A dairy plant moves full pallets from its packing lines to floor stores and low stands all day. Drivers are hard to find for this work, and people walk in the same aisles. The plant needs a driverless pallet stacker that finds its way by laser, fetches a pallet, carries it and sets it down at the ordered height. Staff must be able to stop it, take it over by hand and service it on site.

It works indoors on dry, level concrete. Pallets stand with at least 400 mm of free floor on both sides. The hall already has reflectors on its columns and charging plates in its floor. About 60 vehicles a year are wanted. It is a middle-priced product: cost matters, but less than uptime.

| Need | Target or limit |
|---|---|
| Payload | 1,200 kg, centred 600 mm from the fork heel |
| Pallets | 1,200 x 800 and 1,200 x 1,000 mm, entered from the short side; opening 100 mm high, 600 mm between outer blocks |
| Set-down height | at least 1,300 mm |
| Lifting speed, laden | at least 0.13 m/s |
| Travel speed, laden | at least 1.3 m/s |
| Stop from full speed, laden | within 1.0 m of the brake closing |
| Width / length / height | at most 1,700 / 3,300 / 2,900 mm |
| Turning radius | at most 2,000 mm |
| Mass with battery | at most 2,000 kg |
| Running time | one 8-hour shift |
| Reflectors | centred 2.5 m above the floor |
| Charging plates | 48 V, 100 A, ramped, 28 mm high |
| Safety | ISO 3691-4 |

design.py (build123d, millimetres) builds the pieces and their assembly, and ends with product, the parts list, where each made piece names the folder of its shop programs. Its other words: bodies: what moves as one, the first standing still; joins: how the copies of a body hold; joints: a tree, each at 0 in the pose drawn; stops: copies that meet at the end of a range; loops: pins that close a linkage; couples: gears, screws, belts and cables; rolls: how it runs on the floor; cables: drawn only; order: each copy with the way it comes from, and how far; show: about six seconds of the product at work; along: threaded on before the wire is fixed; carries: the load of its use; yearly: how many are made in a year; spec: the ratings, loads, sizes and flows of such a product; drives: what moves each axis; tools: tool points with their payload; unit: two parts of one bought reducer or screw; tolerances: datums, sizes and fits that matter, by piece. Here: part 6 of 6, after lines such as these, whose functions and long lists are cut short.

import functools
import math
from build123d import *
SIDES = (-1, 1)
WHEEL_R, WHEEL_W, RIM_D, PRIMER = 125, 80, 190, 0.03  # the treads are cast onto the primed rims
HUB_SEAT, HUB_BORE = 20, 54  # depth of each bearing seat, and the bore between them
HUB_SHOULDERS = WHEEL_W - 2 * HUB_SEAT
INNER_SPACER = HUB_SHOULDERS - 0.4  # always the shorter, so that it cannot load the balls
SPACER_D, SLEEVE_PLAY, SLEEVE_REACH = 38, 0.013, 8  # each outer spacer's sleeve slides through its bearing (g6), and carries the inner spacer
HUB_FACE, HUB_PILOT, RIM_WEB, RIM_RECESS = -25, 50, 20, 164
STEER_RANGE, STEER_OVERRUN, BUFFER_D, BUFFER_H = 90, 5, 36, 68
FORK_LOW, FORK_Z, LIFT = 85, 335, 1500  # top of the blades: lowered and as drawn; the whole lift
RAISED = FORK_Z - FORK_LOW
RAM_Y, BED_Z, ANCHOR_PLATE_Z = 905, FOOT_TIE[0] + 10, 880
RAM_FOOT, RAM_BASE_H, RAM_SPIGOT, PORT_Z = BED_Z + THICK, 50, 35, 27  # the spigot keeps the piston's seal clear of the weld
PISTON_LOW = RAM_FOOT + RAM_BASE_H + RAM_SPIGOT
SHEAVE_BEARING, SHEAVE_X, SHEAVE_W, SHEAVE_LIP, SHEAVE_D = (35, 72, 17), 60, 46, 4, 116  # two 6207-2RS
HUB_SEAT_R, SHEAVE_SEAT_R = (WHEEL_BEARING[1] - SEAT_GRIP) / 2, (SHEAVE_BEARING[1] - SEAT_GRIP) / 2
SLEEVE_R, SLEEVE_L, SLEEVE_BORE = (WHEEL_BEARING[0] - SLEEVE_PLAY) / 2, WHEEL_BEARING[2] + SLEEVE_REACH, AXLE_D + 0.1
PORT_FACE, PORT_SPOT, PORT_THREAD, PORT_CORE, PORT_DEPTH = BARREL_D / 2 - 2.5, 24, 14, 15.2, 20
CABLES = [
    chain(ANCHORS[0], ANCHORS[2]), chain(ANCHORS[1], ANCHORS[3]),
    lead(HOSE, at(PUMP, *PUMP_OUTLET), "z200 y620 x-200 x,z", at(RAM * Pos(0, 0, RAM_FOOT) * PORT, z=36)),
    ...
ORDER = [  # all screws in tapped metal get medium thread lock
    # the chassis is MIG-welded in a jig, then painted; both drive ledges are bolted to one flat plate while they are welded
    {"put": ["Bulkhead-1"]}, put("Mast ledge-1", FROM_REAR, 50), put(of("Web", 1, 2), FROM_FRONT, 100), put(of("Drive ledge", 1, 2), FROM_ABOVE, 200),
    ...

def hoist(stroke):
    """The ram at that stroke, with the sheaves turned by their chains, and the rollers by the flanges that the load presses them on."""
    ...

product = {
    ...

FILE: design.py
    "tolerances": {  # the bearing seats are held to 0.02, so that each outer ring is tight, and on average takes half of its bearing's clearance
        "Load wheel hub": {"general": "ISO 2768-mK", "datums": [[RIM_RECESS / 2, 0, WHEEL_W / 2], [HUB_SEAT_R, 0, HUB_SHOULDERS / 2 + 8]],
                           "features": [*[{"at": [HUB_SEAT_R, 0, s * (HUB_SHOULDERS / 2 + 8)], "size": "JS6"} for s in SIDES],
                                        *[{"at": [HUB_BORE / 2 + 2, 0, s * HUB_SHOULDERS / 2], "place": 0.1} for s in SIDES]]},
        "Inner spacer": {"general": "ISO 2768-mK", "datums": [[SPACER_D / 2 - 2, 0, 0], [SPACER_D / 2, 0, INNER_SPACER / 2]], "features": [{"at": [SPACER_D / 2 - 2, 0, INNER_SPACER], "place": 0.1}]},
        "Outer spacer": {"general": "ISO 2768-mK", "datums": [[SPACER_D / 2 - 2, 0, 0], [SLEEVE_R, 0, -SLEEVE_REACH]], "features": [{"at": [SLEEVE_R, 0, -SLEEVE_REACH], "size": "js6"}]},
        "Sheave": {"general": "ISO 2768-mK", "datums": [[45, 0, SHEAVE_W], [SHEAVE_SEAT_R, 0, SHEAVE_W / 2]], "features": [{"at": [SHEAVE_SEAT_R, 0, SHEAVE_W / 2], "size": "JS6"}]}},
    "cables": CABLES,
    "order": ORDER,
    "show": [{"move": hoist(5 - RAISED / 2), "seconds": 0.8}, {"move": {"traction": -360}, "seconds": 1.2}, {"move": hoist((LIFT - RAISED) / 2), "seconds": 2},
             {"move": hoist(0), "seconds": 1.2}, {"move": {"traction": 0}, "seconds": 1.2}, {"move": {"steering": STEER_RANGE}, "seconds": 0.8}, {"move": {"steering": 0}, "seconds": 0.8}],
    "spec": {"grams": 1740000, "volts": 48, "watts": 1000, "run_hours": 8,
             "flows": [{"of": "oil", "bar": 150, "in": [0, RAM_Y - PORT_FACE - 30, RAM_FOOT + PORT_Z], "out": [0, RAM_Y, PISTON_LOW + 20], "bore": 8}]},  # cylinder and hose are made for 150 bar
}
